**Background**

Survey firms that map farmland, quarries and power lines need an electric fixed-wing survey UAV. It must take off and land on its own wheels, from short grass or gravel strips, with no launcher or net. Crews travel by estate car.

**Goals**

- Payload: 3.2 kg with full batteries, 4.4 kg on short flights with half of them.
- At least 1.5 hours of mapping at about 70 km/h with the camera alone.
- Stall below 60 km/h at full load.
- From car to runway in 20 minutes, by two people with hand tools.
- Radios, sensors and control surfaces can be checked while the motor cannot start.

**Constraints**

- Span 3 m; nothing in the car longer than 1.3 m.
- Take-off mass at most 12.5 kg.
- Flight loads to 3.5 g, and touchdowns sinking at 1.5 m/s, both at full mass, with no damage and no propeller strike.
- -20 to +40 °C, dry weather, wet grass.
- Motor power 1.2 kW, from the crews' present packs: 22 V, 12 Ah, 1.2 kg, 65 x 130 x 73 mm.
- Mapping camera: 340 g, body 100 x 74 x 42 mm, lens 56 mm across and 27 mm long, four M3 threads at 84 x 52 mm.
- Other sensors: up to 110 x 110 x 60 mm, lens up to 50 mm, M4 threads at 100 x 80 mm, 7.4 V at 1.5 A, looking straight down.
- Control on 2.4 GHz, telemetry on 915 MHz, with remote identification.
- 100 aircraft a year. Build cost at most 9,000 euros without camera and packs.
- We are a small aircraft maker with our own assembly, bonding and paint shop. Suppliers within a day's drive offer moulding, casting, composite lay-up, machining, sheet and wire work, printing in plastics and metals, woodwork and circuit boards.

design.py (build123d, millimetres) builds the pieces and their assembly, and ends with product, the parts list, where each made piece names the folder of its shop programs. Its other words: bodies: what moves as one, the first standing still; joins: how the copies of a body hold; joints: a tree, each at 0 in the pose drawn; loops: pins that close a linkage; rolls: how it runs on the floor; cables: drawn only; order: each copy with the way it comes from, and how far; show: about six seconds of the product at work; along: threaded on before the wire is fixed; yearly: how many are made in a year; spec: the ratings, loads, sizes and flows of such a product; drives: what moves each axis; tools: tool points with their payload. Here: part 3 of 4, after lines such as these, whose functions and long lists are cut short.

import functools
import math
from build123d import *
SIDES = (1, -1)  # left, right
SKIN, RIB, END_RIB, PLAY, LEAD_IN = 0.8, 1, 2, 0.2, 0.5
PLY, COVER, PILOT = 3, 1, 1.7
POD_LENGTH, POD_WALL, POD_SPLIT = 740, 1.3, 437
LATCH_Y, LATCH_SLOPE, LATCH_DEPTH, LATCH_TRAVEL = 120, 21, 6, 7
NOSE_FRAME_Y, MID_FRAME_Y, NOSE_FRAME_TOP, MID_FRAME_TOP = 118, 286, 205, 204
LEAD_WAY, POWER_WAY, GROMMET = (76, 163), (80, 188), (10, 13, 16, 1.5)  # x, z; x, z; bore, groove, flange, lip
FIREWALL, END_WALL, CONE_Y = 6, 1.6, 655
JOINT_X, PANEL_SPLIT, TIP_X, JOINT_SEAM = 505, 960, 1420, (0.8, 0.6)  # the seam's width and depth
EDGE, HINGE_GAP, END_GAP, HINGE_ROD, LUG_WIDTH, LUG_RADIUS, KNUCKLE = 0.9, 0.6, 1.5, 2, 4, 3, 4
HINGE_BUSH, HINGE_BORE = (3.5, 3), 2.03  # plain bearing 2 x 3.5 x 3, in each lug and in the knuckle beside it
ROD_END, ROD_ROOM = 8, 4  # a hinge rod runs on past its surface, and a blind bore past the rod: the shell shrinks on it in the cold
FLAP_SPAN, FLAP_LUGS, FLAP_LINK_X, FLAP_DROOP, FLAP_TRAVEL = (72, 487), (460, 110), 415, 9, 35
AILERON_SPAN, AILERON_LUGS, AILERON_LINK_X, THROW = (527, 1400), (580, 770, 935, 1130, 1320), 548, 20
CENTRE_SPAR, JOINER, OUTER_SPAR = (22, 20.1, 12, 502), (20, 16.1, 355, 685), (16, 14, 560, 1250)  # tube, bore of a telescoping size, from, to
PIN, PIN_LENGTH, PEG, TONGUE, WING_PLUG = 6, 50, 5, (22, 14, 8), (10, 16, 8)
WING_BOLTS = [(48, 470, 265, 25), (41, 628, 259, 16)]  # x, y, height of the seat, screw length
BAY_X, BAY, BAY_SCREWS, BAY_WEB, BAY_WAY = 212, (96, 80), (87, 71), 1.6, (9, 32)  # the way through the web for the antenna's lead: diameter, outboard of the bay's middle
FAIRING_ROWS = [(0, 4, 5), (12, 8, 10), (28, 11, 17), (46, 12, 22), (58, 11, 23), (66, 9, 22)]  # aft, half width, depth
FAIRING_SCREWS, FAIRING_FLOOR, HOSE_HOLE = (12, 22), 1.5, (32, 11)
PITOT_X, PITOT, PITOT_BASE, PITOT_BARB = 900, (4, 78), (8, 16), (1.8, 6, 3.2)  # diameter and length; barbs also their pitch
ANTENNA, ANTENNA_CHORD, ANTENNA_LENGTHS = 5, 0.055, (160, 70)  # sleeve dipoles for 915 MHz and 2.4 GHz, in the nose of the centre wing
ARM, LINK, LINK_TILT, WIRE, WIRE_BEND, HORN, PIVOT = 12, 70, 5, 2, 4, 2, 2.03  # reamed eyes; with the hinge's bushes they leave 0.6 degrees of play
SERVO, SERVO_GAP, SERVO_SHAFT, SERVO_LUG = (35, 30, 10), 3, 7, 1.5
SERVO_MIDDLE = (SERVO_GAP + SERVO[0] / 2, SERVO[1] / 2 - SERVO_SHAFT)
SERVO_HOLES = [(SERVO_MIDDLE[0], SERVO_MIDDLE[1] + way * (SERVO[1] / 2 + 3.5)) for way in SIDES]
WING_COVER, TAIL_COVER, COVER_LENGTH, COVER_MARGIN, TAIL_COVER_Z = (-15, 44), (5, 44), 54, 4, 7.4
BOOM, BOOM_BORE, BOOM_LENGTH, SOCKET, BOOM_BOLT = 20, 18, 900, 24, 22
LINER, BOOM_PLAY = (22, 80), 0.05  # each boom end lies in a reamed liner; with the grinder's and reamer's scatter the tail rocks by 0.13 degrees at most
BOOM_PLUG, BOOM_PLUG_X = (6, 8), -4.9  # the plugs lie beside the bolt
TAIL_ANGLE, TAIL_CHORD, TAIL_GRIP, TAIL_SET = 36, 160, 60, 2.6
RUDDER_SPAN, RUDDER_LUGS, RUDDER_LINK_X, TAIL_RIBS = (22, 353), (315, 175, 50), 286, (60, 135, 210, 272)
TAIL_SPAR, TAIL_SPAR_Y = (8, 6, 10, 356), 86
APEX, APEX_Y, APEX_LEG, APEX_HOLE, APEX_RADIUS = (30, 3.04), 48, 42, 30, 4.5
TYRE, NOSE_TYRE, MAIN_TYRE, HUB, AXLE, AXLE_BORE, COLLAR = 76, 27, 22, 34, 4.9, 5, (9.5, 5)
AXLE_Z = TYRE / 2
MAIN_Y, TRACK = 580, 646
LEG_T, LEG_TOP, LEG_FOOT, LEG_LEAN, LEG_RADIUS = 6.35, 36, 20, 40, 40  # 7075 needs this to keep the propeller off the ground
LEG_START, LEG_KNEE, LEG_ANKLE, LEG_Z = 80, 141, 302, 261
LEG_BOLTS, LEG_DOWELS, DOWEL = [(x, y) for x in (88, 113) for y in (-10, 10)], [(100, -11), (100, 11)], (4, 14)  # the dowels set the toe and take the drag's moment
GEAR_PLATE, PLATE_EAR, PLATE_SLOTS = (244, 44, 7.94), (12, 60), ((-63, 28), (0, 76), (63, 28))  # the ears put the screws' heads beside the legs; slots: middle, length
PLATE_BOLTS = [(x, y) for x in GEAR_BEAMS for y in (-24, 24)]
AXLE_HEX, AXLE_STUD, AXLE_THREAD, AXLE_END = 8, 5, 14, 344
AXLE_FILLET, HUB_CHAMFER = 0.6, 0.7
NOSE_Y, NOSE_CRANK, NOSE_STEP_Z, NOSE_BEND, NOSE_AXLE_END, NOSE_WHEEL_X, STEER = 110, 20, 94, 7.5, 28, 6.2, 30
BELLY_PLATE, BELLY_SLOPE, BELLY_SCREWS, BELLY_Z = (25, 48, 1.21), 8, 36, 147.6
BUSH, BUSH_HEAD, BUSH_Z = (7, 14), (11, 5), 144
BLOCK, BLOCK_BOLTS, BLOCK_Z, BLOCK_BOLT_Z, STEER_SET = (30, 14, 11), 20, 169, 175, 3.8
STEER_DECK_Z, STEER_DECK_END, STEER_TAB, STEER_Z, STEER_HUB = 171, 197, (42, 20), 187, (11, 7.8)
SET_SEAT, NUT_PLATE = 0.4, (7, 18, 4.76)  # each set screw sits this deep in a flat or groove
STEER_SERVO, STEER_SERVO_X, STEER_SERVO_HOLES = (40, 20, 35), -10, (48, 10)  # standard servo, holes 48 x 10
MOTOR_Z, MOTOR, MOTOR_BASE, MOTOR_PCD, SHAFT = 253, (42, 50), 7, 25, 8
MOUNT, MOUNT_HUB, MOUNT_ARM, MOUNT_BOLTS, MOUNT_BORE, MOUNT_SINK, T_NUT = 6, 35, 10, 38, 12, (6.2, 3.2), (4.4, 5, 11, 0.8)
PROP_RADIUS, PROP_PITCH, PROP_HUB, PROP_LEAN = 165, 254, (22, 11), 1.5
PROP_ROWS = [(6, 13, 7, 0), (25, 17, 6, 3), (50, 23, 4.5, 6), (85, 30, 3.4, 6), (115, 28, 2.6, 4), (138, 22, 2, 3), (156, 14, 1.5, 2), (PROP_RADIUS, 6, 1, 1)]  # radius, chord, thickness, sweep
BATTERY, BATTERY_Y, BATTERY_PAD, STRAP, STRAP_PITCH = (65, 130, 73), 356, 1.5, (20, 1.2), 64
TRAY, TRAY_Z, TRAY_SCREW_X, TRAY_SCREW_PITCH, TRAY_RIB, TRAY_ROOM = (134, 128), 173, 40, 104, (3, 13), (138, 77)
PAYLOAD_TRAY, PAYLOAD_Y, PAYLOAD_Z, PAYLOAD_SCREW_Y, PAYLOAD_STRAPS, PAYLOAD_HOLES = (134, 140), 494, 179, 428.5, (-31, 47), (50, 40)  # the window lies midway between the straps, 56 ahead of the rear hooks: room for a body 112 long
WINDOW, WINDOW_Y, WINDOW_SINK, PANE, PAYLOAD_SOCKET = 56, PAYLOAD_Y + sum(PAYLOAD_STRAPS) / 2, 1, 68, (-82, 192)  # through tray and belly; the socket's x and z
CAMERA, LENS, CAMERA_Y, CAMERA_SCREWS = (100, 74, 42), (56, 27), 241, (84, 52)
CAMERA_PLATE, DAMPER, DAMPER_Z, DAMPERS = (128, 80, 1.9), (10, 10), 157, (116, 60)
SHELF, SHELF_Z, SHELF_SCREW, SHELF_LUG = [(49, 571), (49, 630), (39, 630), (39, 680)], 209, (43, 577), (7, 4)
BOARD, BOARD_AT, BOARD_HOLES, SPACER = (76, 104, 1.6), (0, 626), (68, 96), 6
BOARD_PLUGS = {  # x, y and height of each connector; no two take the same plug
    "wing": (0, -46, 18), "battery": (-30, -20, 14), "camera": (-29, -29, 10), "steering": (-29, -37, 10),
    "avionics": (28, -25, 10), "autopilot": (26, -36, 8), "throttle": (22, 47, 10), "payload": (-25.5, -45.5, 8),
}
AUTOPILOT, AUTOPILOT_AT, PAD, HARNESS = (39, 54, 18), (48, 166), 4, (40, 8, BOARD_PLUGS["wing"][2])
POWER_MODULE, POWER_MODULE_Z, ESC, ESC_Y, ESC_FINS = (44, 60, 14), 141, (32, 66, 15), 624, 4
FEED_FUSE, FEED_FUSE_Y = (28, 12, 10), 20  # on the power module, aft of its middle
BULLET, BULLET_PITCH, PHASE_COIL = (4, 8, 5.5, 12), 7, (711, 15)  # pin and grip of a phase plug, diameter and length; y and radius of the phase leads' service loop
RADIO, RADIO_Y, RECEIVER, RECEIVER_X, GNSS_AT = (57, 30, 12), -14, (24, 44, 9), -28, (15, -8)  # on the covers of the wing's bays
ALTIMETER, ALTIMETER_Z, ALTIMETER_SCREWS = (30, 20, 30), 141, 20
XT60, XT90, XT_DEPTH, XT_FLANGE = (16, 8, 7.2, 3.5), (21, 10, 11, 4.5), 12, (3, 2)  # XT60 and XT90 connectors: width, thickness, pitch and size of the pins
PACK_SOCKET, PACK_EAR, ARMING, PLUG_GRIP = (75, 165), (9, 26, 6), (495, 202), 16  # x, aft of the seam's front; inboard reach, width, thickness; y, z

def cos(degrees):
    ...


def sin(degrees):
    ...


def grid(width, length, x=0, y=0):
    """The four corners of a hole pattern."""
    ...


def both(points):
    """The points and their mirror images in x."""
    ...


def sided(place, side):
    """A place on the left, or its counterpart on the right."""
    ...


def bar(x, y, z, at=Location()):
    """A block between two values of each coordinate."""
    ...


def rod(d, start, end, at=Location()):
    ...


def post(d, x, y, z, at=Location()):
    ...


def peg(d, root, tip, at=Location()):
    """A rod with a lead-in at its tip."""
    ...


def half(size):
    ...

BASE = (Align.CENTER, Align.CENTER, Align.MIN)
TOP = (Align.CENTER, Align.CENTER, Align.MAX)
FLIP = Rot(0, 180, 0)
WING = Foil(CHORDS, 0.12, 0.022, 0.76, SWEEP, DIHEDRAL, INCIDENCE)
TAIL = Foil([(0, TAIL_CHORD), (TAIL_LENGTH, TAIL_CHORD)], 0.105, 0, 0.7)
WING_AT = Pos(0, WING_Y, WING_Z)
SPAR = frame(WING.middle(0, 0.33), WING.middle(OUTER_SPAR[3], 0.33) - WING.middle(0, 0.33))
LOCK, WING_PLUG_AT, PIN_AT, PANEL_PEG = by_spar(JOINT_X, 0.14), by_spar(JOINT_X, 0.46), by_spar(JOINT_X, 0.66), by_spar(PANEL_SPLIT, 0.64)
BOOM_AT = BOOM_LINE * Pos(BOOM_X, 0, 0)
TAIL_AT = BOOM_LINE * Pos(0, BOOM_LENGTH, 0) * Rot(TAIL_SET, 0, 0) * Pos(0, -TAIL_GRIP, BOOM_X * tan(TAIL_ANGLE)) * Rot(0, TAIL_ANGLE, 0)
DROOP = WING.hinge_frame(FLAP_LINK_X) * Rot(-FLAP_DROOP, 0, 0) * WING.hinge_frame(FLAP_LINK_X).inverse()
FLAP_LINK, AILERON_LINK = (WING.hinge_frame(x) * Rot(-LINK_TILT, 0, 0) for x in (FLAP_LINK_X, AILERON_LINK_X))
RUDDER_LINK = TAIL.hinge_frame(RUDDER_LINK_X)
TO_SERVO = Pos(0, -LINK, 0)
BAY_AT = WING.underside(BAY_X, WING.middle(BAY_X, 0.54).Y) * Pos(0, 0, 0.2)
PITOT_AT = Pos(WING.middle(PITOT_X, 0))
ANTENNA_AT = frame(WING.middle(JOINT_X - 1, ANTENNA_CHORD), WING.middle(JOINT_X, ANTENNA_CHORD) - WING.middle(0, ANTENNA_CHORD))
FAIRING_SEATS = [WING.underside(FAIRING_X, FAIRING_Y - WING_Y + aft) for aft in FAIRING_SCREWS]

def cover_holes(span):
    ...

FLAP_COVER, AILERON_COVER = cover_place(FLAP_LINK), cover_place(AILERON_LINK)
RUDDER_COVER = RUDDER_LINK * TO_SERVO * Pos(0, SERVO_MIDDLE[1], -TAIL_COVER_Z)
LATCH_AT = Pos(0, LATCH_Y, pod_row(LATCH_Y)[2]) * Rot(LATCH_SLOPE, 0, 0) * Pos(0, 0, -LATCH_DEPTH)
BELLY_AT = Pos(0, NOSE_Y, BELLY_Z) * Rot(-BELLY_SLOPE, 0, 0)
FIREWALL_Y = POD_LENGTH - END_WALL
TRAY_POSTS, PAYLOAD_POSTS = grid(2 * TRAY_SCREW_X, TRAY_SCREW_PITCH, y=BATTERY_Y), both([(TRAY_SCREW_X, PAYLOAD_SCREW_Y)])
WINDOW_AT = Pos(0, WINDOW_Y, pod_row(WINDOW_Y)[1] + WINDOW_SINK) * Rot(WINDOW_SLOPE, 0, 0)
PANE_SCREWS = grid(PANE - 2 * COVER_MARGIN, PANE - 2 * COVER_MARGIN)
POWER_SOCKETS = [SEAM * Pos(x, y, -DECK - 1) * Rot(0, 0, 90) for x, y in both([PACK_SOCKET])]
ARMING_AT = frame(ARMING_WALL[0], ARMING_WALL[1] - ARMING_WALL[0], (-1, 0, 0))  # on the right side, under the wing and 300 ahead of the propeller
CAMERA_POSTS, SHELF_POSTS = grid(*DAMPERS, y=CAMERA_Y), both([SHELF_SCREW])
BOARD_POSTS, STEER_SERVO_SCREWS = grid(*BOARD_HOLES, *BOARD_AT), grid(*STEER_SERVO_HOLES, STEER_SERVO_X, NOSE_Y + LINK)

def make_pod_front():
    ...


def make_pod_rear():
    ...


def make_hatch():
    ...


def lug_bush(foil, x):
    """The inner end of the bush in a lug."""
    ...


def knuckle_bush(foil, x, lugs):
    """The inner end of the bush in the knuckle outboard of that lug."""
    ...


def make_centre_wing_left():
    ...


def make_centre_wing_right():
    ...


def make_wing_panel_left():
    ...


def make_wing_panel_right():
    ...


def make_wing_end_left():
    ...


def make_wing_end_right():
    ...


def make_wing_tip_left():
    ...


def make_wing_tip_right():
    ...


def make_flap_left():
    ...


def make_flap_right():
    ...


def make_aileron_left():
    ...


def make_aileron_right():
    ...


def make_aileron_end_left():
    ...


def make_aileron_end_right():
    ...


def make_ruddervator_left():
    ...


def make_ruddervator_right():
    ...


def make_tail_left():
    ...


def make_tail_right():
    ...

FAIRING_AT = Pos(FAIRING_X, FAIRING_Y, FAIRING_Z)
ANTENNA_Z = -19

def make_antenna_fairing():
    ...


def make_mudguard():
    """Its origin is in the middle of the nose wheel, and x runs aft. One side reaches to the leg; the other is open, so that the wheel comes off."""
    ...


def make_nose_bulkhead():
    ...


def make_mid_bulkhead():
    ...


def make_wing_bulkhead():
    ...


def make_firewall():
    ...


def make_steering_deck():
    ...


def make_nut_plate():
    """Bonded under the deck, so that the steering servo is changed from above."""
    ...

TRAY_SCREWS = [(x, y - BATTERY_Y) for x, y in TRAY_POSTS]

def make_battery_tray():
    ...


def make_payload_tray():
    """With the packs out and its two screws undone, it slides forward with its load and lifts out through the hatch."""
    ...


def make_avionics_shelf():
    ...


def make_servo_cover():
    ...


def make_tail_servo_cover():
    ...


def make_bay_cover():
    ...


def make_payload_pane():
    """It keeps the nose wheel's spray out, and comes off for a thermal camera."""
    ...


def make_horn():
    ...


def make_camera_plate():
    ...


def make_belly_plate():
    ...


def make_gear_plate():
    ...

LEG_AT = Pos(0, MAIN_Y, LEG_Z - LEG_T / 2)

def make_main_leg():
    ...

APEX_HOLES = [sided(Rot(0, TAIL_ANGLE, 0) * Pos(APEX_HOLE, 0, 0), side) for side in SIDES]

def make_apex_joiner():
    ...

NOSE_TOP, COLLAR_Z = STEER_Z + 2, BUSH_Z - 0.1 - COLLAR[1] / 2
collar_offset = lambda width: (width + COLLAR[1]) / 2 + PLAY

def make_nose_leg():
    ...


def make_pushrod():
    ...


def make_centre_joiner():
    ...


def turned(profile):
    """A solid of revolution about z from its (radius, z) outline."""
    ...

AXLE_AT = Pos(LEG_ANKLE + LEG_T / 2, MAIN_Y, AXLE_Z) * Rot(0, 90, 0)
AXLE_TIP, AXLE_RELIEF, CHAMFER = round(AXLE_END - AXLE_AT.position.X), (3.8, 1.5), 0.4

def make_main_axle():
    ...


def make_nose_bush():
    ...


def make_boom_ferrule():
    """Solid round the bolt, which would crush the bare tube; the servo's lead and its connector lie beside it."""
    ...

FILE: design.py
def make_boom_liner():
    """Its mouth is at the top. Two are bonded in the wing and two in the tail, on a jig that holds waxed booms at their incidence."""
    with BuildPart() as liner:
        Cylinder(LINER[0] / 2, LINER[1], align=BASE)
        chamfer(liner.edges().filter_by(GeomType.CIRCLE).sort_by(Axis.Z)[0], CHAMFER)
        with Locations((0, 0, LINER[1])):
            CounterSinkHole(BOOM / 2, BOOM / 2 + CHAMFER, counter_sink_angle=90)
        with Locations((0, 0, BOOM_BOLT)):
            Cylinder(1.6, 2 * BOOM, rotation=(90, 0, 0), mode=Mode.SUBTRACT)
    return liner.part

def make_motor_mount():
    with BuildPart() as mount:
        with BuildSketch() as outline:
            Circle(MOUNT_HUB / 2)
            for turn in (45, -45):
                SlotCenterToCenter(MOUNT_BOLTS * math.sqrt(2), MOUNT_ARM, rotation=turn)
            fillet([v for v in outline.vertices() if abs(math.hypot(v.X, v.Y) - MOUNT_HUB / 2) < 0.01 and min(abs(v.X), abs(v.Y)) > 1], 4)
        extrude(amount=MOUNT)
        with Locations((0, 0, MOUNT)):
            Hole(MOUNT_BORE / 2)
            with Locations(*grid(MOUNT_BOLTS, MOUNT_BOLTS)):
                Hole(1.7)
            with PolarLocations(MOTOR_PCD / 2, 4):
                CounterBoreHole(1.7, MOUNT_SINK[0] / 2, MOUNT_SINK[1])
    return mount.part


def make_steering_arm():
    """Its origin is on the steering axis, in the middle of the arm's thickness."""
    with BuildPart() as arm:
        with BuildSketch(Plane.XY.offset(-HORN / 2)) as outline:
            Circle(STEER_HUB[0] / 2)
            SlotCenterPoint((ARM / 2, 0), (ARM, 0), 6)
            fillet([v for v in outline.vertices() if 1 < v.X < STEER_HUB[0] / 2], 3.5)
        extrude(amount=HORN)
        with Locations((0, 0, HORN / 2)):
            Cylinder(STEER_HUB[0] / 2, STEER_HUB[1], align=TOP)
            with Locations((ARM, 0)):
                Hole(PIVOT / 2)
        with Locations(Pos(0, 0, HORN / 2 - STEER_HUB[1]) * FLIP):
            CounterSinkHole(AXLE_BORE / 2, AXLE_BORE / 2 + CHAMFER, counter_sink_angle=90)
        with Locations((0, 0, -STEER_SET)):
            Cylinder(1.5, STEER_HUB[0], rotation=(-90, 0, 0), align=BASE, mode=Mode.SUBTRACT)  # M3
    return arm.part


def make_nose_bearing():
    """The upper seat of the nose leg; its back lies on the bulkhead."""
    back = NOSE_FRAME_Y - NOSE_Y
    with BuildPart() as block:
        with Locations((0, back, 0)):
            Box(*BLOCK, align=(Align.CENTER, Align.MAX, Align.MIN))
        fillet(block.edges().filter_by(Axis.Z), 1.5)
        with Locations(FLIP):
            CounterSinkHole(AXLE_BORE / 2, AXLE_BORE / 2 + CHAMFER, counter_sink_angle=90)
        with Locations(*both([(BLOCK_BOLTS / 2, 0, BLOCK_BOLT_Z - BLOCK_Z)])):
            Cylinder(1.7, 2 * BLOCK[1], rotation=(90, 0, 0), mode=Mode.SUBTRACT)
    return block.part


def make_power_board():
    with BuildPart() as board:
        with BuildSketch():
            Rectangle(*BOARD[:2])
            with Locations(*grid(*BOARD_HOLES)):
                Circle(1.6, mode=Mode.SUBTRACT)
        extrude(amount=BOARD[2])
    return board.part


# ---------------------------------------------------------------- bought pieces

def screw(kind, d, length):
    """ISO 4762 cap, ISO 7380 button, ISO 10642 countersunk, ISO 4026 set or pan-head tapping screw."""
    r, key = d / 2, {"cap": 0.8, "button": 0.65, "sunk": 0.65, "set": 0.5, "tapping": 0.6}[kind] * d
    tip = [(0, -length), (0.2, -length), (r, 0.8 * d - length)] if kind == "tapping" else [(0, -length), (0.77 * r, -length), (r, 0.12 * d - length)]
    head = {
        "cap": [(r, 0), (0.75 * d + 0.5, 0), (0.75 * d + 0.5, 0.9 * d), (0.65 * d + 0.5, d)],
        "button": [(r, 0), (0.95 * d, 0), (0.95 * d, 0.08 * d), (0.86 * d, 0.22 * d), (0.4 * d, 0.55 * d)],
        "sunk": [(r, -0.62 * d), (1.12 * d, 0)],
        "set": [(r, 0)],
        "tapping": [(r, 0), (2.1, 0), (2.1, 1.05), (1.4, 1.8)],
    }[kind]
    with BuildPart() as body:
        add(turned([*tip, *head, (0, head[-1][1])]))
        with BuildSketch(Plane.XY.offset(head[-1][1])):
            RegularPolygon(key / 2, 6, major_radius=False)
        extrude(amount=-0.4 * d, mode=Mode.SUBTRACT)
    return body.part


def nut(d, flats, height, total=0):
    """ISO 4032, or ISO 10511 with its locking ring up to the total height."""
    with BuildPart() as body:
        with BuildSketch():
            RegularPolygon(flats / 2, 6, major_radius=False)
        extrude(amount=height)
        if total:
            Cylinder(0.47 * flats, total, align=BASE)
        Hole(d / 2)
    return body.part


def ring(outside, bore, start, end):
    return turned([(bore / 2, start), (outside / 2, start), (outside / 2, end), (bore / 2, end)])


def carbon_stock(d, bore, length):
    """Cut to length, with its ends broken."""
    edge = min(LEAD_IN, (d - bore) / 6)
    return turned([(bore / 2, 0), (d / 2 - edge, 0), (d / 2, edge), (d / 2, length - edge), (d / 2 - edge, length), (bore / 2, length)])


def case(size, radius=2, holes=()):
    """A bought unit's housing, standing on z = 0."""
    with BuildPart() as body:
        Box(*size, align=BASE)
        fillet(body.edges().filter_by(Axis.Z), radius)
        if holes:
            add(list(holes), mode=Mode.SUBTRACT)
    return body.part


def make_boom():
    with BuildPart() as boom:
        add(carbon_stock(BOOM - BOOM_PLAY, BOOM_BORE, BOOM_LENGTH))
        with Locations((0, 0, BOOM_BOLT), (0, 0, BOOM_LENGTH - BOOM_BOLT)):
            Cylinder(1.6, 2 * BOOM, rotation=(90, 0, 0), mode=Mode.SUBTRACT)
    return boom.part


def tyre(width):
    middle, depth = HUB / 2 + 7, (TYRE - HUB) / 2 - 7
    with BuildPart() as body:
        with BuildSketch(Plane.XZ):
            with Locations((middle, 0)):
                Ellipse(depth, width / 2)
            Rectangle(HUB, 2 * width, mode=Mode.SUBTRACT)
            with Locations(*[(middle + depth * cos(turn), width / 2 * sin(turn)) for turn in (-40, -14, 14, 40)]):  # grooves between the ribs
                Circle(0.6, mode=Mode.SUBTRACT)
        revolve(axis=Axis.Z)
    return body.part


def wheel_hub(width):
    side = [(AXLE_BORE / 2, width / 2 - HUB_CHAMFER), (AXLE_BORE / 2 + HUB_CHAMFER, width / 2), (4.5, width / 2), (5.5, 4), (HUB / 2 - 2.5, 4), (HUB / 2 - 1.5, width / 2 - 2), (HUB / 2, width / 2 - 2)]
    with BuildPart() as hub:
        add(turned([*side, *[(r, -z) for r, z in reversed(side)]]))
        with PolarLocations(10, 6):
            Hole(3)
    return hub.part


def make_collar():
    with BuildPart() as collar:
        Cylinder(COLLAR[0] / 2, COLLAR[1])
        Hole(AXLE_BORE / 2)
        Cylinder(1.5, COLLAR[0], rotation=(90, 0, 0), align=BASE, mode=Mode.SUBTRACT)
    return collar.part


def make_motor_stator():
    with BuildPart() as stator:
        Cylinder(MOTOR[0] / 2, MOTOR_BASE, align=BASE)
        Cylinder(9, MOTOR[1] - 5.1, align=BASE)
        with BuildSketch(Plane.XY.offset(12)):
            Circle(17)
            with PolarLocations(15, 12):
                Rectangle(8, 1.6, mode=Mode.SUBTRACT)
        extrude(amount=28)
        Hole(SHAFT / 2 + 0.03)
        with PolarLocations(MOTOR_PCD / 2, 4):
            Cylinder(1.5, 6.5, align=BASE, mode=Mode.SUBTRACT)
    return stator.part


PROP_SEAT = MOTOR[1] + 6


def make_motor_rotor():
    r, length = MOTOR[0] / 2, MOTOR[1]
    with BuildPart() as rotor:
        add(turned([(0, 1), (SHAFT / 2, 1), (SHAFT / 2, length - 5), (r - 1.5, length - 5), (r - 1.5, MOTOR_BASE + 1), (r, MOTOR_BASE + 1), (r, length - 4), (r - 5, length), (PROP_HUB[0] / 2 - 1, length), (PROP_HUB[0] / 2 - 1, PROP_SEAT), (SHAFT / 2, PROP_SEAT), (SHAFT / 2, PROP_SEAT + 24), (0, PROP_SEAT + 24)]))
        with Locations((0, 0, 26)):
            with PolarLocations(r - 2.4, 14):  # magnets
                Box(2, 6, 28)
        with Locations((0, 0, length)):
            with PolarLocations(14, 6):
                Cylinder(3, 11, mode=Mode.SUBTRACT)
    return rotor.part


def make_propeller():
    """It turns anticlockwise seen from behind, which keeps its nut tight: each blade leads with its forward edge."""

    def section(radius, chord, thickness, aside):
        twist = min(math.degrees(math.atan(PROP_PITCH / (2 * math.pi * radius))), 15 + 0.7 * radius)
        at = Plane.XZ.offset(radius).location * Pos(aside, PROP_HUB[1] / 2) * Rot(0, 0, -twist)
        nose, tail = (chord / 2, 0), (-chord / 2, 0)
        return Wire([Edge.make_three_point_arc(nose, (0, -0.65 * thickness), tail), Edge.make_three_point_arc(tail, (0, 0.35 * thickness), nose)]).moved(at)

    blade = Solid.make_loft([section(*row) for row in PROP_ROWS])
    with BuildPart() as propeller:
        Cylinder(PROP_HUB[0] / 2, PROP_HUB[1], align=BASE)
        with PolarLocations(0, 2):
            add(blade)
        Hole(SHAFT / 2 + 0.05)
    return propeller.part


def make_wing_servo():
    """Its shaft is the x axis, and its arm turns in the plane x = 0."""
    with BuildPart() as servo:
        with Locations(SERVO_MIDDLE):
            Box(*SERVO)
        fillet(servo.edges().filter_by(Axis.X), 1.5)
        with BuildSketch():
            with Locations(SERVO_MIDDLE):
                SlotOverall(SERVO[1] + 13, 7, rotation=90)
            with Locations(*SERVO_HOLES):
                Circle(1.2, mode=Mode.SUBTRACT)
        extrude(amount=SERVO_LUG / 2, both=True)
        add(rod(4.06, (0, 0, 0), (8.1, 0, 0)), mode=Mode.SUBTRACT)
    return servo.part


def make_servo_arm():
    with BuildPart() as arm:
        with BuildSketch(Plane.YZ):
            SlotCenterPoint((0, -ARM / 2), (0, -ARM), 5.2)
            Circle(3.5)
            with Locations((0, -ARM)):
                Circle(PIVOT / 2, mode=Mode.SUBTRACT)
        extrude(amount=HORN / 2, both=True)
        add([rod(6, (0, 0, 0), (SERVO_GAP - 0.1, 0, 0)), rod(4, (0, 0, 0), (8, 0, 0))])
    return arm.part


STEER_SERVO_LUG = 2.5


def make_steering_servo():
    """Its shaft is the z axis, and its lugs lie on z = 0."""
    top = STEER_Z - SERVO_GAP - STEER_DECK_Z
    with BuildPart() as servo:
        with Locations((STEER_SERVO_X, 0, top - 4)):
            Box(*STEER_SERVO, align=TOP)
        with Locations((STEER_SERVO_X, 0, 0)):
            Box(STEER_SERVO_HOLES[0] + 7, STEER_SERVO[1] - 1, STEER_SERVO_LUG, align=BASE)
        Cylinder(6.5, top, align=BASE)
        with Locations((0, 0, top)):
            Hole(2.03, 5.1)
        with Locations(*grid(*STEER_SERVO_HOLES, STEER_SERVO_X)):
            Hole(1.7)
    return servo.part


def make_latch_case():
    with BuildPart() as body:
        add(bar(half(8), (-10, 18), half(6)))
        add([rod(2.1, (0, -11, 0), (0, 17, 0)), bar(half(2.2), (-1.1, LATCH_TRAVEL + 1.1), (0, 4))], mode=Mode.SUBTRACT)
    return body.part


def make_latch_bolt():
    with BuildPart() as bolt:
        add([peg(2, (0, 9, 0), (0, -23, 0)), post(2, 0, 0, (0, LATCH_DEPTH + 4.5))])
    return bolt.part


def make_camera():
    with BuildPart() as camera:
        add(case(CAMERA, 6, [post(3, x, y, (0, 6)) for x, y in grid(*CAMERA_SCREWS)]))
        Cylinder(LENS[0] / 2, LENS[1], align=TOP)
        with Locations((0, 0, -LENS[1])):
            Cylinder(LENS[0] / 2 - 8, 4, mode=Mode.SUBTRACT)
    return camera.part


def make_altimeter():
    """Its back lies on y = 0; its two lenses look down."""
    with BuildPart() as altimeter:
        with Locations((0, 4 + ALTIMETER[1] / 2, -ALTIMETER[2] / 2)):
            add(case(ALTIMETER, 4, [post(8, x, 0, (0, 1.5)) for x in (-5, 5)]))
        add(bar(half(ALTIMETER[0] - 2), (0, 6), half(8)))
        add([rod(3, (x, 0, 0), (x, 7, 0)) for x in half(ALTIMETER_SCREWS)], mode=Mode.SUBTRACT)
    return altimeter.part


ESC_FACE = lambda way: Pos(0, way * ESC[1] / 2, (ESC[2] - ESC_FINS) / 2) * Rot(-way * 90, 0, 0)
BULLET_XS = (-BULLET_PITCH, 0, BULLET_PITCH)


def make_esc():
    """With an XT60 inlet in its front and three bullet sockets in its back."""
    with BuildPart() as esc:
        add(case(ESC))
        with Locations((0, 0, ESC[2])):
            with GridLocations(4, 0, 7, 1):  # cooling fins
                Box(2, ESC[1], ESC_FINS, align=TOP, mode=Mode.SUBTRACT)
        add([ESC_FACE(-1) * mating_nose(XT60), *[post(BULLET[0], x, 0, (-BULLET[1] - 1, 1), ESC_FACE(1)) for x in BULLET_XS]], mode=Mode.SUBTRACT)
    return esc.part


def strap(width, height):
    """A band round a load of that width and height and the sheet under it."""
    with BuildPart() as band:
        with BuildSketch(Plane.XZ):
            with Locations((0, (height - PLY) / 2)):
                RectangleRounded(width + 2 * STRAP[1], height + PLY + 2 * STRAP[1], STRAP[1])
                Rectangle(width, height + PLY, mode=Mode.SUBTRACT)
        extrude(amount=STRAP[0] / 2, both=True)
    return band.part


def mating_nose(size):
    """Of an XT connector's female half: keyed, with its two contacts sunk in it."""
    with BuildPart() as nose:
        Box(size[0] - 2, size[1] - 2, 7, align=TOP)
        chamfer(nose.edges().filter_by(Axis.Z).group_by(Axis.X)[-1], 1.5)
        add([post(size[3], x, 0, (-7, -1)) for x in half(size[2])], mode=Mode.SUBTRACT)
    return nose.part


def power_socket(size):
    """The male half, on the airframe: its pins lie in a shroud."""
    with BuildPart() as socket:
        Box(*size[:2], XT_DEPTH, align=TOP)
        Box(size[0] + 2 * XT_FLANGE[0], size[1] + 2 * XT_FLANGE[0], XT_FLANGE[1], align=BASE)
        add(mating_nose(size).moved(Pos(0, 0, XT_FLANGE[1])), mode=Mode.SUBTRACT)
    return socket.part


def power_plug(size):
    """The female half, on a pack's lead or as the arming loop."""
    with BuildPart() as plug:
        Box(*size[:2], PLUG_GRIP, align=BASE)
        chamfer(plug.edges().filter_by(Axis.Z).group_by(Axis.X)[-1], 2.4)
        add(mating_nose(size))
    return plug.part


def boom_connector(way):
    """Three-pin plug (way 1) and socket (way -1) that meet at z = 0. The socket's keyed nose enters the plug's shroud ahead of the pins."""
    with BuildPart() as nose:
        Cylinder(BOOM_PLUG[0] / 2 - 0.6, 5, align=BASE)
        split(bisect_by=Plane.YZ.offset(1.8), keep=Keep.BOTTOM)
        with PolarLocations(1.2, 3, start_angle=60):
            add(post(0.8, 0, 0, (1.5, 5)), mode=Mode.SUBTRACT)
    with BuildPart() as body:
        Cylinder(BOOM_PLUG[0] / 2, BOOM_PLUG[1], align=BASE if way > 0 else TOP)
        add(nose.part, mode=Mode.SUBTRACT if way > 0 else Mode.ADD)
    return body.part


def make_pitot_probe():
    """Its base is wide enough for both hoses to follow it out of the wing."""
    (d, reach), (base, length), (barb, barb_length, pitch) = PITOT, PITOT_BASE, PITOT_BARB
    with BuildPart() as probe:
        add(turned([(0, length), (base / 2, length), (base / 2, 0), (d / 2, -base), (d / 2, d - reach), (0.9, -reach), (0.6, -reach), (0.6, 0), (0, 0)]))
        with Locations(*[(0, y, length) for y in half(pitch)]):
            Cylinder(barb / 2, barb_length, align=BASE)
    return probe.part


def grommet():
    """Its groove lies between z = 0 and the thickness of a bulkhead."""
    bore, groove, flange, lip = GROMMET
    return turned([(bore / 2, -lip), (flange / 2, -lip), (flange / 2, 0), (groove / 2, 0), (groove / 2, PLY), (flange / 2, PLY), (flange / 2, PLY + lip), (bore / 2, PLY + lip)])


def wing_connector(way):
    """Eight-pin plug (way 1) and socket (way -1) that meet at x = 0."""
    with BuildPart() as body:
        add(bar(sorted((0, way * WING_PLUG[0])), half(WING_PLUG[1]), half(WING_PLUG[2])))
        add([rod(1.5 if way > 0 else 1.55, (0, y, z), (-4 if way > 0 else -4.5, y, z)) for y in (*half(3.5), *half(3 * 3.5)) for z in half(3.5)], mode=Mode.ADD if way > 0 else Mode.SUBTRACT)
    return body.part


# ---------------------------------------------------------------- places of the copies

def upright(y):
    """A bulkhead whose rear face stands at y."""
    return Plane((0, y, 0), (1, 0, 0), (0, -1, 0)).location


def pair(place, turn=Location()):
    """Left and right; the right copy is also turned, where a piece serves both sides."""
    return [sided(place, 1), sided(place, -1) * turn]


def on_both(places):
    return [sided(place, side) for place in places for side in SIDES]


def spread(place, points, z=0, turn=Location()):
    return [place * Pos(x, y, z) * turn for x, y in points]


ALONG_X, ALONG_Y, HALF_TURN = Rot(0, 90, 0), Rot(-90, 0, 0), Rot(0, 0, 180)
NOSE_FRAME, MID_FRAME, WING_FRAME = upright(NOSE_FRAME_Y + PLY), upright(MID_FRAME_Y + PLY), upright(POD_SPLIT)
FIREWALL_AT, MOUNT_AT = upright(FIREWALL_Y) * Pos(0, MOTOR_Z), upright(POD_LENGTH + MOUNT) * Pos(0, MOTOR_Z)
MOTOR_AT = Pos(0, POD_LENGTH + MOUNT, MOTOR_Z) * ALONG_Y
PROP_AT = MOTOR_AT * Pos(0, 0, PROP_SEAT) * Rot(0, 0, -PROP_LEAN)
SHELF_TOP, TRAY_TOP, PLATE_Z = SHELF_Z + PLY, TRAY_Z + PLY, DAMPER_Z + DAMPER[1]
BOARD_Z = SHELF_TOP + SPACER
CAMERA_AT = Pos(0, CAMERA_Y, PLATE_Z + CAMERA_PLATE[2])
ALTIMETER_AT = Pos(0, POD_SPLIT, ALTIMETER_Z + ALTIMETER[2] / 2)
POWER_MODULE_AT = Pos(0, BATTERY_Y, POWER_MODULE_Z)
FEED_FUSE_AT = POWER_MODULE_AT * Pos(0, FEED_FUSE_Y, POWER_MODULE[2])
ESC_AT = Pos(0, ESC_Y, SHELF_Z) * FLIP
PAYLOAD_SOCKET_AT = Plane((PAYLOAD_SOCKET[0], POD_SPLIT - 2 * PLY, PAYLOAD_SOCKET[1]), (0, -1, 0), (1, 0, 0)).location
HARNESS_AT = Pos(*BOARD_AT, BOARD_Z + BOARD[2]) * Pos(*BOARD_PLUGS["wing"][:2])
STEER_LINK = Plane((0, NOSE_Y, STEER_Z), (0, 0, -1), (-1, 0, 0)).location
LINKS = [WING_AT * FLAP_LINK, WING_AT * AILERON_LINK, TAIL_AT * RUDDER_LINK]
COVERS = [WING_AT * FLAP_COVER, WING_AT * AILERON_COVER, TAIL_AT * RUDDER_COVER]
SURFACES = [f"{name} {side}" for name in ("flap", "aileron", "ruddervator") for side in ("left", "right")]
RODS = [p for link in LINKS for p in pair(link * TO_SERVO * Pos(0, 0, -ARM), FLIP)] + [STEER_LINK * TO_SERVO * Pos(0, 0, -ARM)]
TURNED_OVER = Pos(0, 0, COVER) * FLIP
WHEELS = [Pos(NOSE_WHEEL_X, NOSE_Y, AXLE_Z) * ALONG_X, *pair(Pos(TRACK / 2, MAIN_Y, AXLE_Z) * ALONG_X)]
beside = lambda wheel, width, side=1: wheel * Pos(0, 0, side * collar_offset(width)) * HALF_TURN
COLLARS = [Pos(0, NOSE_Y, COLLAR_Z), beside(WHEELS[0], NOSE_TYRE, -1), beside(WHEELS[0], NOSE_TYRE), *[beside(wheel, MAIN_TYRE) for wheel in WHEELS[1:]]]
SET_SCREWS = [at * Rot(90, 0, 0) * Pos(0, 0, AXLE / 2 - SET_SEAT + 3) for at in COLLARS]
LOCK_AT = WING_AT * LOCK * Pos(-TONGUE[0] / 2, 0, -TONGUE[2] / 2) * FLIP
APEX_AT = TAIL_AT * Pos(0, APEX_Y, 0) * Rot(0, -TAIL_ANGLE, 0)
BOOM_BOLTS = on_both([BOOM_AT * Pos(0, y, SOCKET / 2 + 0.4) for y in (BOOM_BOLT, BOOM_LENGTH - BOOM_BOLT)])
BOOM_ENDS = [p for end in (BOOM_AT * ALONG_Y, BOOM_AT * Pos(0, BOOM_LENGTH, 0) * Rot(90, 0, 0)) for p in pair(end, HALF_TURN)]
BOOM_PLUGS = on_both([BOOM_AT * Pos(BOOM_PLUG_X, y, 0) * ALONG_Y for y in (0, BOOM_LENGTH)])
BELLY_HOLES = spread(BELLY_AT, [(0, y) for y in half(BELLY_SCREWS)], 0, FLIP)
PLATE_HOLES = spread(Pos(0, MAIN_Y, LEG_Z), both(PLATE_BOLTS), 0, FLIP)
HINGE_RODS = [(WING_AT, WING, FLAP_SPAN[0] - ROD_END, 440), (WING_AT, WING, JOINT_X + 0.5, 907), (TAIL_AT, TAIL, 1, 360)]
LUGS = [(at, foil, x, lugs) for (at, foil, *_), lugs in zip(HINGE_RODS, (FLAP_LUGS, AILERON_LUGS, RUDDER_LUGS)) for x in lugs]
BAYS = pair(WING_AT * BAY_AT * Pos(0, 0, COVER))
hinge_rods = lambda at, foil, x, _: pair(at * foil.hinge_frame(x) * ALONG_X)
spars = lambda tube: pair(WING_AT * SPAR * Pos(tube[2], 0, 0) * ALONG_X)
SPAR_WAY = Plane(SPAR).x_dir
KINK_AT = WING_AT * Plane(SPAR.position, (1, 0, 0), Vector(1, 0, 0).cross(SPAR_WAY)).location


if __name__ == "__main__":
    tube = lambda size: carbon_stock(*size[:2], size[3] - size[2])
    stick = lambda d, length: carbon_stock(d, 0, length)
    centre_spar, joiner_tube, outer_spar, tail_spar, pin, boom = tube(CENTRE_SPAR), tube(JOINER), tube(OUTER_SPAR), tube(TAIL_SPAR), stick(PIN, PIN_LENGTH), make_boom()
    flap_rod, aileron_rod, rudder_rod = (stick(HINGE_ROD, row[3]) for row in HINGE_RODS)
    horn, pushrod, servo, servo_arm, keeper = make_horn(), make_pushrod(), make_wing_servo(), make_servo_arm(), ring(6, WIRE - 0.04, 0, 0.6)
    servo_cover, tail_cover, bay_cover, ferrule = make_servo_cover(), make_tail_servo_cover(), make_bay_cover(), make_boom_ferrule()
    leg, axle, main_tyre, main_hub, collar = make_main_leg(), make_main_axle(), tyre(MAIN_TYRE), wheel_hub(MAIN_TYRE), make_collar()
    battery, battery_strap, payload_strap = case(BATTERY, 8), strap(2 * BATTERY[0], BATTERY_PAD + BATTERY[2]), strap(2 * BATTERY[0], 0)
    socket, plug, hinge_bush = power_socket(XT60), power_plug(XT60), ring(HINGE_BUSH[0], HINGE_BORE, 0, HINGE_BUSH[1])
    wing_socket, wing_plug, boom_socket, boom_plug = wing_connector(-1), wing_connector(1), boom_connector(-1), boom_connector(1)
    nut_plate, lead_grommet, liner, dowel = make_nut_plate(), grommet(), make_boom_liner(), stick(*DOWEL)
    bullet = turned([(0, -BULLET[1]), (BULLET[0] / 2 - LEAD_IN, -BULLET[1]), (BULLET[0] / 2, LEAD_IN - BULLET[1]), (BULLET[0] / 2, 0), (BULLET[2] / 2, 0), (BULLET[2] / 2, BULLET[3]), (0, BULLET[3])])
    damper = turned([(0, -5), (1.5, -5), (1.5, 0), (DAMPER[0] / 2, 0), (DAMPER[0] / 2, DAMPER[1]), (1.5, DAMPER[1]), (1.5, DAMPER[1] - 5), (0, DAMPER[1] - 5)])
    spacer = Part() + nut(3, 5.5, SPACER) + post(3, 0, 0, (-7, 0.5))
    t_nut = turned([(1.5, -T_NUT[1]), (T_NUT[0] / 2, -T_NUT[1]), (T_NUT[0] / 2, 0), (T_NUT[2] / 2, 0), (T_NUT[2] / 2, T_NUT[3]), (1.5, T_NUT[3])])
    antenna = turned([(0, -4), (2, -4), (2, 0), (3, 0), (3, 9), (2, 11), (0, 11)])
    gnss = turned([(0, 0), (25, 0), (25, 9), (21, 14), (0, 14)])
    insert_3, insert_4, insert_5 = ring(4, 3, -4, 0), ring(5, 4, -6, 0), ring(6, 5, -10, 0)
    nut_3, lock_nut_3, lock_nut_5 = nut(3, 5.5, 2.4), nut(3, 5.5, 2.4, 4), nut(5, 8, 4.7, 6.2)
    tapping, set_3, sunk_3x8 = screw("tapping", 2.2, 6.5), screw("set", 3, 3), screw("sunk", 3, 8)
    button_3x6, button_3x8, button_3x10, button_3x30, button_4x14, button_5x16 = (screw("button", *size) for size in ((3, 6), (3, 8), (3, 10), (3, 30), (4, 14), (5, 16)))
    cap_3x8, cap_3x16, cap_3x25, cap_4x16, cap_4x25 = (screw("cap", *size) for size in ((3, 8), (3, 16), (3, 25), (4, 16), (4, 25)))
    wing_bolts = [pair(Pos(x, y, z + length - 6)) for x, y, z, length in WING_BOLTS]

    assembly = Compound(children=[
        Location() * make_pod_front(),  # Pod front-1
        Location() * make_pod_rear(),  # Pod rear-1
        Location() * make_hatch(),  # Hatch-1
        LATCH_AT * make_latch_case(),  # Latch case-1
        LATCH_AT * make_latch_bolt(),  # Latch bolt-1
        NOSE_FRAME * make_nose_bulkhead(),  # Nose bulkhead-1
        MID_FRAME * make_mid_bulkhead(),  # Mid bulkhead-1
        WING_FRAME * make_wing_bulkhead(),  # Wing bulkhead-1
        FIREWALL_AT * make_firewall(),  # Firewall-1
        *[at * lead_grommet for bulkhead, ways in ((MID_FRAME, [LEAD_WAY, POWER_WAY]), (WING_FRAME, [LEAD_WAY])) for at in spread(bulkhead, both(ways))],  # Grommet
        *[at * insert_3 for at in BELLY_HOLES],  # Belly insert
        *[Pos(x, y, TRAY_Z) * insert_3 for x, y in TRAY_POSTS],  # Tray insert
        *[Pos(x, y, PAYLOAD_Z) * insert_3 for x, y in PAYLOAD_POSTS],  # Tray insert
        *[Pos(x, y, DAMPER_Z) * insert_3 for x, y in CAMERA_POSTS],  # Damper insert
        *[Pos(x, y, SHELF_Z) * insert_3 for x, y in SHELF_POSTS],  # Shelf insert
        *[Pos(x, y, z) * insert_4 for x, y, z, _ in both(WING_BOLTS)],  # Wing insert
        Pos(0, NOSE_Y, BUSH_Z) * make_nose_bush(),  # Nose bush-1
        BELLY_AT * Pos(0, 0, -BELLY_PLATE[2]) * make_belly_plate(),  # Belly plate-1
        *[at * Pos(0, 0, BELLY_PLATE[2]) * button_3x6 for at in BELLY_HOLES],  # Belly screw
        Pos(0, NOSE_Y, BLOCK_Z) * make_nose_bearing(),  # Nose bearing-1
        *[at * cap_3x25 for at in spread(NOSE_FRAME, both([(BLOCK_BOLTS / 2, BLOCK_BOLT_Z)]), PLY + BLOCK[1])],  # Bearing bolt
        *[at * lock_nut_3 for at in spread(NOSE_FRAME, both([(BLOCK_BOLTS / 2, BLOCK_BOLT_Z)]), 0, FLIP)],  # Bearing nut
        Pos(0, 0, STEER_DECK_Z - PLY) * make_steering_deck(),  # Steering deck-1
        *[Pos(STEER_SERVO_X + x, NOSE_Y + LINK, STEER_DECK_Z - PLY - NUT_PLATE[2]) * nut_plate for x in half(STEER_SERVO_HOLES[0])],  # Nut plate
        Pos(0, NOSE_Y + LINK, STEER_DECK_Z) * make_steering_servo(),  # Steering servo-1
        STEER_LINK * TO_SERVO * servo_arm,  # Steering servo arm-1
        *[Pos(x, y, STEER_DECK_Z + STEER_SERVO_LUG) * button_3x10 for x, y in STEER_SERVO_SCREWS],  # Steering servo screw
        Pos(0, NOSE_Y, 0) * make_nose_leg(),  # Nose leg-1
        Pos(0, NOSE_Y, STEER_Z) * make_steering_arm(),  # Steering arm-1
        Pos(0, NOSE_Y + AXLE / 2 - SET_SEAT + 4, STEER_Z - STEER_SET) * ALONG_Y * screw("set", 3, 4),  # Steering set screw-1
        WHEELS[0] * tyre(NOSE_TYRE),  # Nose tyre-1
        WHEELS[0] * wheel_hub(NOSE_TYRE),  # Nose hub-1
        Pos(NOSE_WHEEL_X, NOSE_Y, AXLE_Z) * Rot(0, 0, 90) * make_mudguard(),  # Mudguard-1
        *[at * main_tyre for at in WHEELS[1:]],  # Main tyre
        *[at * main_hub for at in WHEELS[1:]],  # Main hub
        *[at * collar for at in COLLARS],  # Collar
        *[at * set_3 for at in SET_SCREWS],  # Collar set screw
        Pos(0, 0, PLATE_Z) * Pos(0, CAMERA_Y) * make_camera_plate(),  # Camera plate-1
        CAMERA_AT * make_camera(),  # Camera-1
        *[at * button_3x6 for at in spread(CAMERA_AT, grid(*CAMERA_SCREWS), -CAMERA_PLATE[2], FLIP)],  # Camera screw
        *[Pos(x, y, DAMPER_Z) * damper for x, y in CAMERA_POSTS],  # Damper
        *[at * button_3x6 for at in spread(CAMERA_AT, grid(*DAMPERS))],  # Damper screw
        Pos(0, BATTERY_Y, TRAY_Z) * make_battery_tray(),  # Battery tray-1
        *[Pos(x, y, TRAY_TOP) * sunk_3x8 for x, y in TRAY_POSTS],  # Tray screw
        Pos(0, BATTERY_Y, TRAY_TOP) * case((2 * BATTERY[0] - 4, TRAY[1] - 4, BATTERY_PAD), 2, [post(8, x, y, (-1, 3)) for x, y in TRAY_SCREWS]),  # Battery pad-1
        *[Pos(x, BATTERY_Y, TRAY_TOP + BATTERY_PAD) * battery for x in half(BATTERY[0])[::-1]],  # Battery
        *[Pos(0, BATTERY_Y + y, TRAY_TOP) * battery_strap for y in half(STRAP_PITCH)],  # Battery strap
        Pos(0, PAYLOAD_Y, PAYLOAD_Z) * make_payload_tray(),  # Payload tray-1
        *[Pos(0, PAYLOAD_Y + y, PAYLOAD_Z + PLY) * payload_strap for y in PAYLOAD_STRAPS],  # Payload strap
        *[Pos(x, y, PAYLOAD_Z + PLY) * cap_3x8 for x, y in PAYLOAD_POSTS],  # Payload screw
        PAYLOAD_SOCKET_AT * wing_socket,  # Payload socket-1

        WINDOW_AT * make_payload_pane(),  # Payload pane-1
        *[at * tapping for at in spread(WINDOW_AT, PANE_SCREWS, 0, FLIP)],  # Pane screw
        *[at * socket for at in POWER_SOCKETS],  # Power socket
        *[at * Pos(0, 0, XT_FLANGE[1]) * plug for at in POWER_SOCKETS],  # Battery plug
        ARMING_AT * power_socket(XT90),  # Arming socket-1
        ARMING_AT * Pos(0, 0, XT_FLANGE[1]) * power_plug(XT90),  # Arming plug-1
        ALTIMETER_AT * make_altimeter(),  # Altimeter-1
        *[at * button_3x8 for at in spread(WING_FRAME, both([(ALTIMETER_SCREWS / 2, ALTIMETER_AT.position.Z)]), PLY)],  # Altimeter screw
        Pos(0, 0, SHELF_Z) * make_avionics_shelf(),  # Avionics shelf-1
        *[Pos(x, y, SHELF_TOP) * button_3x8 for x, y in SHELF_POSTS],  # Shelf screw
        *[Pos(x, y, SHELF_TOP) * spacer for x, y in BOARD_POSTS],  # Board spacer
        *[Pos(x, y, SHELF_Z) * FLIP * nut_3 for x, y in BOARD_POSTS],  # Spacer nut
        Pos(*BOARD_AT, BOARD_Z) * make_power_board(),  # Power board-1
        *[Pos(x, y, BOARD_Z + BOARD[2]) * button_3x6 for x, y in BOARD_POSTS],  # Board screw
        Pos(*AUTOPILOT_AT, STEER_DECK_Z) * case((AUTOPILOT[0] - 6, AUTOPILOT[1] - 6, PAD)),  # Damping pad-1
        Pos(*AUTOPILOT_AT, STEER_DECK_Z + PAD) * case(AUTOPILOT, 5),  # Autopilot-1
        HARNESS_AT * case(HARNESS, 1),  # Harness connector-1
        POWER_MODULE_AT * case(POWER_MODULE),  # Current sensor-1
        FEED_FUSE_AT * case(FEED_FUSE),  # Feed fuse-1
        ESC_AT * make_esc(),  # Motor controller-1
        ESC_AT * ESC_FACE(-1) * plug,  # Controller plug-1
        *[ESC_AT * ESC_FACE(1) * Pos(x, 0, 0) * bullet for x in BULLET_XS],  # Phase plug
        Pos(0, ESC_Y - 6, SHELF_Z) * FLIP * strap(ESC[0], ESC[2]),  # Controller strap-1
        *[at * t_nut for at in spread(FIREWALL_AT, grid(MOUNT_BOLTS, MOUNT_BOLTS), FIREWALL)],  # Firewall nut
        MOUNT_AT * make_motor_mount(),  # Motor mount-1
        *[at * cap_3x16 for at in spread(MOUNT_AT, grid(MOUNT_BOLTS, MOUNT_BOLTS), 0, FLIP)],  # Mount bolt
        *[MOUNT_AT * Rot(0, 0, 90 * k) * Pos(MOTOR_PCD / 2, 0, MOUNT - MOUNT_SINK[1]) * cap_3x8 for k in range(4)],  # Motor screw
        MOTOR_AT * make_motor_stator(),  # Motor stator-1
        MOTOR_AT * make_motor_rotor(),  # Motor rotor-1
        PROP_AT * make_propeller(),  # Propeller-1
        PROP_AT * Pos(0, 0, PROP_HUB[1]) * ring(16, 8.4, 0, 1.6),  # Propeller washer-1
        PROP_AT * Pos(0, 0, PROP_HUB[1] + 1.6) * nut(8, 13, 6.8, 9.2),  # Propeller nut-1
        WING_AT * make_centre_wing_left(),  # Centre wing left-1
        WING_AT * make_centre_wing_right(),  # Centre wing right-1
        KINK_AT * make_centre_joiner(),  # Centre joiner-1
        *[at * centre_spar for at in spars(CENTRE_SPAR)],  # Centre spar
        *[at * cap_4x25 for at in wing_bolts[0]],  # Front wing bolt
        *[at * cap_4x16 for at in wing_bolts[1]],  # Rear wing bolt
        Pos(0, MAIN_Y, LEG_Z) * make_gear_plate(),  # Gear plate-1
        *[at * Pos(0, 0, -GEAR_PLATE[2]) * insert_5 for at in PLATE_HOLES],  # Gear insert
        *[at * button_5x16 for at in PLATE_HOLES],  # Gear plate screw
        *[Pos(x, MAIN_Y + y, LEG_Z + GEAR_PLATE[2] - DOWEL[1]) * dowel for x, y in both(LEG_DOWELS)],  # Leg dowel
        *[at * leg for at in pair(LEG_AT, HALF_TURN)],  # Main leg
        *[at * button_4x14 for at in spread(LEG_AT, both(LEG_BOLTS), -LEG_T / 2, FLIP)],  # Leg bolt
        *[at * axle for at in pair(AXLE_AT)],  # Main axle
        *[at * lock_nut_5 for at in pair(AXLE_AT * Pos(0, 0, -LEG_T) * FLIP)],  # Axle nut
        *[at * bay_cover for at in pair(WING_AT * BAY_AT)],  # Bay cover
        *[at * tapping for at in on_both(spread(WING_AT * BAY_AT, grid(*BAY_SCREWS), 0, FLIP))],  # Bay screw
        BAYS[0] * Pos(0, RADIO_Y) * case(RADIO),  # Telemetry radio-1
        BAYS[1] * Pos(RECEIVER_X, 0) * case(RECEIVER),  # Control receiver-1
        BAYS[1] * Pos(*GNSS_AT) * gnss,  # Satellite receiver-1
        WING_AT * ANTENNA_AT * ALONG_X * FLIP * stick(ANTENNA, ANTENNA_LENGTHS[0]),  # Telemetry antenna-1
        sided(WING_AT * ANTENNA_AT * ALONG_X * FLIP, -1) * stick(ANTENNA, ANTENNA_LENGTHS[1]),  # Control antenna-1
        WING_AT * make_wing_panel_left(),  # Wing panel left-1
        WING_AT * make_wing_panel_right(),  # Wing panel right-1
        WING_AT * make_wing_end_left(),  # Wing end left-1
        WING_AT * make_wing_end_right(),  # Wing end right-1
        WING_AT * make_wing_tip_left(),  # Wing tip left-1
        WING_AT * make_wing_tip_right(),  # Wing tip right-1
        *[at * joiner_tube for at in spars(JOINER)],  # Wing joiner
        *[at * outer_spar for at in spars(OUTER_SPAR)],  # Outer spar
        *[at * pin for at in pair(WING_AT * PIN_AT * Pos(-PIN_LENGTH / 2, 0, 0) * ALONG_X)],  # Incidence pin
        *[at * insert_3 for at in pair(LOCK_AT)],  # Lock insert
        *[at * button_3x8 for at in pair(LOCK_AT * Pos(0, 0, 4))],  # Lock screw
        *[at * wing_socket for at in pair(WING_AT * WING_PLUG_AT, HALF_TURN)],  # Wing socket
        *[at * wing_plug for at in pair(WING_AT * WING_PLUG_AT, HALF_TURN)],  # Wing plug
        WING_AT * PITOT_AT * ALONG_Y * make_pitot_probe(),  # Pitot probe-1
        FAIRING_AT * make_antenna_fairing(),  # Antenna fairing-1
        *[WING_AT * at * Pos(0, 0, -FAIRING_FLOOR) * FLIP * tapping for at in FAIRING_SEATS],  # Fairing screw
        FAIRING_AT * Pos(0, FAIRING_ROWS[-1][0], ANTENNA_Z + 1) * ALONG_Y * antenna,  # Beacon-1
        FAIRING_AT * Pos(0, FAIRING_ROWS[-1][0] - 9, -14.5) * case((10, 14, 7), 1),  # Airspeed sensor-1
        WING_AT * DROOP * make_flap_left(),  # Flap left-1
        sided(WING_AT * DROOP, -1) * make_flap_right(),  # Flap right-1
        WING_AT * make_aileron_left(),  # Aileron left-1
        WING_AT * make_aileron_right(),  # Aileron right-1
        WING_AT * make_aileron_end_left(),  # Aileron end left-1
        WING_AT * make_aileron_end_right(),  # Aileron end right-1
        *[at * flap_rod for at in hinge_rods(*HINGE_RODS[0])],  # Flap hinge rod
        *[at * aileron_rod for at in hinge_rods(*HINGE_RODS[1])],  # Aileron hinge rod
        *[at * rudder_rod for at in hinge_rods(*HINGE_RODS[2])],  # Ruddervator hinge rod
        *[at * hinge_bush for at in on_both([shell * lug_bush(foil, x) * ALONG_X for shell, foil, x, _ in LUGS])],  # Hinge bush
        *[at * hinge_bush for at in on_both([shell * knuckle_bush(foil, x, lugs) * ALONG_X for shell, foil, x, lugs in LUGS])],  # Hinge bush
        *[at * servo for link in LINKS for at in pair(link * TO_SERVO, FLIP)],  # Servo
        *[at * servo_arm for link in LINKS for at in pair(link * TO_SERVO, HALF_TURN)],  # Servo arm
        *[at * tapping for link in LINKS for at in on_both(spread(link * TO_SERVO, SERVO_HOLES, -SERVO_LUG / 2, FLIP))],  # Servo screw
        *[at * Plane.YZ.offset(-HORN / 2).location * horn for at in on_both(LINKS)],  # Horn
        *[at * pushrod for at in RODS],  # Pushrod
        *[at * Pos(HORN / 2 + PLAY, y, 0) * ALONG_X * keeper for at in RODS for y in (0, LINK)],  # Keeper
        *[at * servo_cover for cover in COVERS[:2] for at in pair(cover, TURNED_OVER)],  # Servo cover
        *[at * tail_cover for at in pair(COVERS[2], TURNED_OVER)],  # Tail servo cover
        *[at * tapping for cover, span in zip(COVERS, (WING_COVER, WING_COVER, TAIL_COVER)) for at in on_both(spread(cover, cover_holes(span), 0, FLIP))],  # Cover screw
        *[at * boom for at in pair(BOOM_AT * ALONG_Y)],  # Boom
        *[at * ferrule for at in BOOM_ENDS],  # Boom ferrule
        *[at * liner for at in BOOM_ENDS],  # Boom liner
        *[at * boom_socket for at in BOOM_PLUGS],  # Boom socket
        *[at * boom_plug for at in BOOM_PLUGS],  # Boom plug
        *[at * button_3x30 for at in BOOM_BOLTS],  # Boom bolt
        *[at * insert_3 for at in pair(BOOM_AT * Pos(0, BOOM_BOLT, -17.5) * FLIP)],  # Boom insert
        *[at * Pos(0, 0, -SOCKET - 0.8) * FLIP * lock_nut_3 for at in BOOM_BOLTS[2:]],  # Boom nut
        TAIL_AT * make_tail_left(),  # Tail left-1
        sided(TAIL_AT, -1) * make_tail_right(),  # Tail right-1
        TAIL_AT * make_ruddervator_left(),  # Ruddervator left-1
        sided(TAIL_AT, -1) * make_ruddervator_right(),  # Ruddervator right-1
        *[at * tail_spar for at in pair(TAIL_AT * Pos(TAIL_SPAR[2], TAIL_SPAR_Y, 0) * ALONG_X)],  # Tail spar
        APEX_AT * make_apex_joiner(),  # Apex joiner-1
        *[APEX_AT * at * Pos(0, 0, -4.5) * FLIP * button_3x8 for at in APEX_HOLES],  # Apex screw
    ])


# ---------------------------------------------------------------- the product

def copies(name, *numbers):
    """Names of copies: copies("Horn", 1, 3) is Horn-1 and Horn-3."""
    return [f"{name}-{n}" for n in numbers or (1,)]


def first(name, count):
    return copies(name, *range(1, count + 1))


def made(name, material, finish, **more):
    return {name: {"folder": name.lower().replace(" ", "_"), "material": material, "finish": finish, **more}}


def unit(name, finish, grams, material="ABS", **more):
    return {"bought": name, "finish": finish, "material": material, "grams": grams, **more}


def carbon(d, bore, length, fit=""):
    name = f"carbon fibre tube {d} x {bore:g} x {length}" if bore else f"carbon fibre rod {d} x {length}"
    return unit(name + fit, "#1b1c1e plastic", round(1.55e-3 * math.pi / 4 * (d * d - bore * bore) * length, 1), "carbon fibre")


def thread(d, start, end, male=False):
    return {"male": male, "d": d, "pitch": {3: 0.5, 4: 0.7, 5: 0.8, 8: 1.25}[d], "from": list(start), "to": list(end)}


WHITE, BLACK, BLACK_PAINT = "#eef0f2 paint", "black plastic", "#17181a paint"
HANDED = ["Centre wing", "Wing panel", "Wing end", "Wing tip", "Flap", "Aileron", "Aileron end", "Tail", "Ruddervator"]
SHELLS = ["Pod front", "Pod rear", "Hatch", "Antenna fairing", *[f"{name} {side}" for name in HANDED for side in ("left", "right")]]
FRAMES = ["Nose bulkhead", "Mid bulkhead", "Wing bulkhead", "Firewall", "Steering deck", "Battery tray", "Payload tray", "Avionics shelf"]
STANDARD = {  # machine screws without a lock nut go in with medium thread locker
    "INSERT M3x4": ["Belly insert", "Tray insert", "Damper insert", "Shelf insert", "Lock insert", "Boom insert"],
    "INSERT M4x6": ["Wing insert"],
    "INSERT M5x10": ["Gear insert"],
    "ISO7380 M3x6": ["Belly screw", "Camera screw", "Damper screw", "Board screw"],
    "ISO7380 M3x8": ["Altimeter screw", "Shelf screw", "Lock screw", "Apex screw"],
    "ISO7380 M3x10": ["Steering servo screw"],
    "ISO7380 M3x30": ["Boom bolt"],
    "ISO7380 M4x14": ["Leg bolt"],
    "ISO7380 M5x16": ["Gear plate screw"],
    "ISO2338 4x14": ["Leg dowel"],
    "ISO4762 M3x8": ["Motor screw", "Payload screw"],
    "ISO4762 M3x16": ["Mount bolt"],
    "ISO4762 M3x25": ["Bearing bolt"],
    "ISO4762 M4x16": ["Rear wing bolt"],
    "ISO4762 M4x25": ["Front wing bolt"],
    "ISO10642 M3x8": ["Tray screw"],
    "ISO4026 M3x3": ["Collar set screw"],
    "ISO4026 M3x4": ["Steering set screw"],
    "TAPPING 2.2x6.5": ["Bay screw", "Servo screw", "Cover screw", "Fairing screw", "Pane screw"],
    "ISO4032 M3": ["Spacer nut"],
    "ISO10511 M3": ["Bearing nut", "Boom nut"],
    "ISO7040 M5": ["Axle nut"],
    "ISO7040 M8": ["Propeller nut"],
    "ISO7089 M8": ["Propeller washer"],
}
MOTOR_NAME = "brushless outrunner motor 4250, 420 rpm/V, 22 V 1200 W, with propeller adapter"  # 43 A and 0.95 N m standing, on full packs
SERVO_NAME, STEERING_NAME = "wing servo 30 x 10 x 35, metal gears, 7.4 V 11 W at stall, 0.8 N m", "standard servo 40 x 20 x 38, metal gears, 7.4 V 11 W at stall, 1 N m"
NOSE_WHEEL, MAIN_WHEEL = (f"model aircraft wheel {TYRE} x {width}, bore {AXLE_BORE}" for width in (NOSE_TYRE, MAIN_TYRE))
LATCH_NAME = "spring-loaded hatch latch 28 x 8"
TELESCOPING, GROUND = ", telescoping, bore +0.05/0, ground outside 0/-0.05", ", ground 0/-0.02"

pieces = {name: {"bought": size} for size, names in STANDARD.items() for name in names}
for name in SHELLS:
    pieces |= made(name, "PA12", WHITE)
for name in FRAMES:
    pieces |= made(name, "plywood", "plywood")
for name in ("Servo cover", "Tail servo cover", "Bay cover"):
    pieces |= made(name, "ASA", "#eef0f2 plastic")
pieces |= made("Payload pane", "acrylic", "clear")
pieces |= made("Mudguard", "PA12", WHITE)
pieces |= made("Horn", "phenolic laminate", "#2a2724 plastic")
pieces |= made("Camera plate", "aluminium 6061-T6", "aluminium")
pieces |= made("Belly plate", "brass C260", "brass")
pieces |= made("Gear plate", "aluminium 7075-T6", "aluminium", threads=[thread(4, (x, y, 0), (x, y, GEAR_PLATE[2])) for x, y in both(LEG_BOLTS)])
pieces |= made("Nut plate", "aluminium 7075-T6", "aluminium", threads=[thread(3, (0, y, 0), (0, y, NUT_PLATE[2])) for y in half(STEER_SERVO_HOLES[1])])
pieces |= made("Main leg", "aluminium 7075-T6", BLACK_PAINT)
pieces |= made("Apex joiner", "aluminium 5052-H32", "aluminium")
pieces |= made("Nose leg", "stainless steel 420", "stainless steel")
pieces |= made("Pushrod", "stainless spring steel 301", "stainless steel")
pieces |= made("Centre joiner", "aluminium 7075-T6", "aluminium")
pieces |= made("Main axle", "stainless steel 420", "stainless steel", threads=[thread(AXLE_STUD, (0, 0, -AXLE_RELIEF[1]), (0, 0, -AXLE_THREAD), True)])
pieces |= made("Nose bush", "brass C360", "brass")
pieces |= made("Boom ferrule", "aluminium 6061-T6", "aluminium")
pieces |= made("Boom liner", "aluminium 6061-T6", "aluminium")
pieces |= made("Motor mount", "aluminium 6061-T6", "aluminium")
pieces |= made("Steering arm", "aluminium 6061-T6", "aluminium")
pieces |= made("Nose bearing", "acetal (POM)", BLACK)
pieces |= made("Power board", "FR4", "green plastic")
pieces |= {
    **{name: carbon(*size[:2], size[3] - size[2], TELESCOPING) for name, size in (("Centre spar", CENTRE_SPAR), ("Wing joiner", JOINER), ("Outer spar", OUTER_SPAR))},
    "Tail spar": carbon(*TAIL_SPAR[:2], TAIL_SPAR[3] - TAIL_SPAR[2]),
    "Hinge bush": unit("plain brass bush 2 x 3.5 x 3, reamed", "brass", 0.16, "brass C360"),
    **{f"{name} hinge rod": carbon(HINGE_ROD, 0, row[3], GROUND) for name, row in zip(("Flap", "Aileron", "Ruddervator"), HINGE_RODS)},
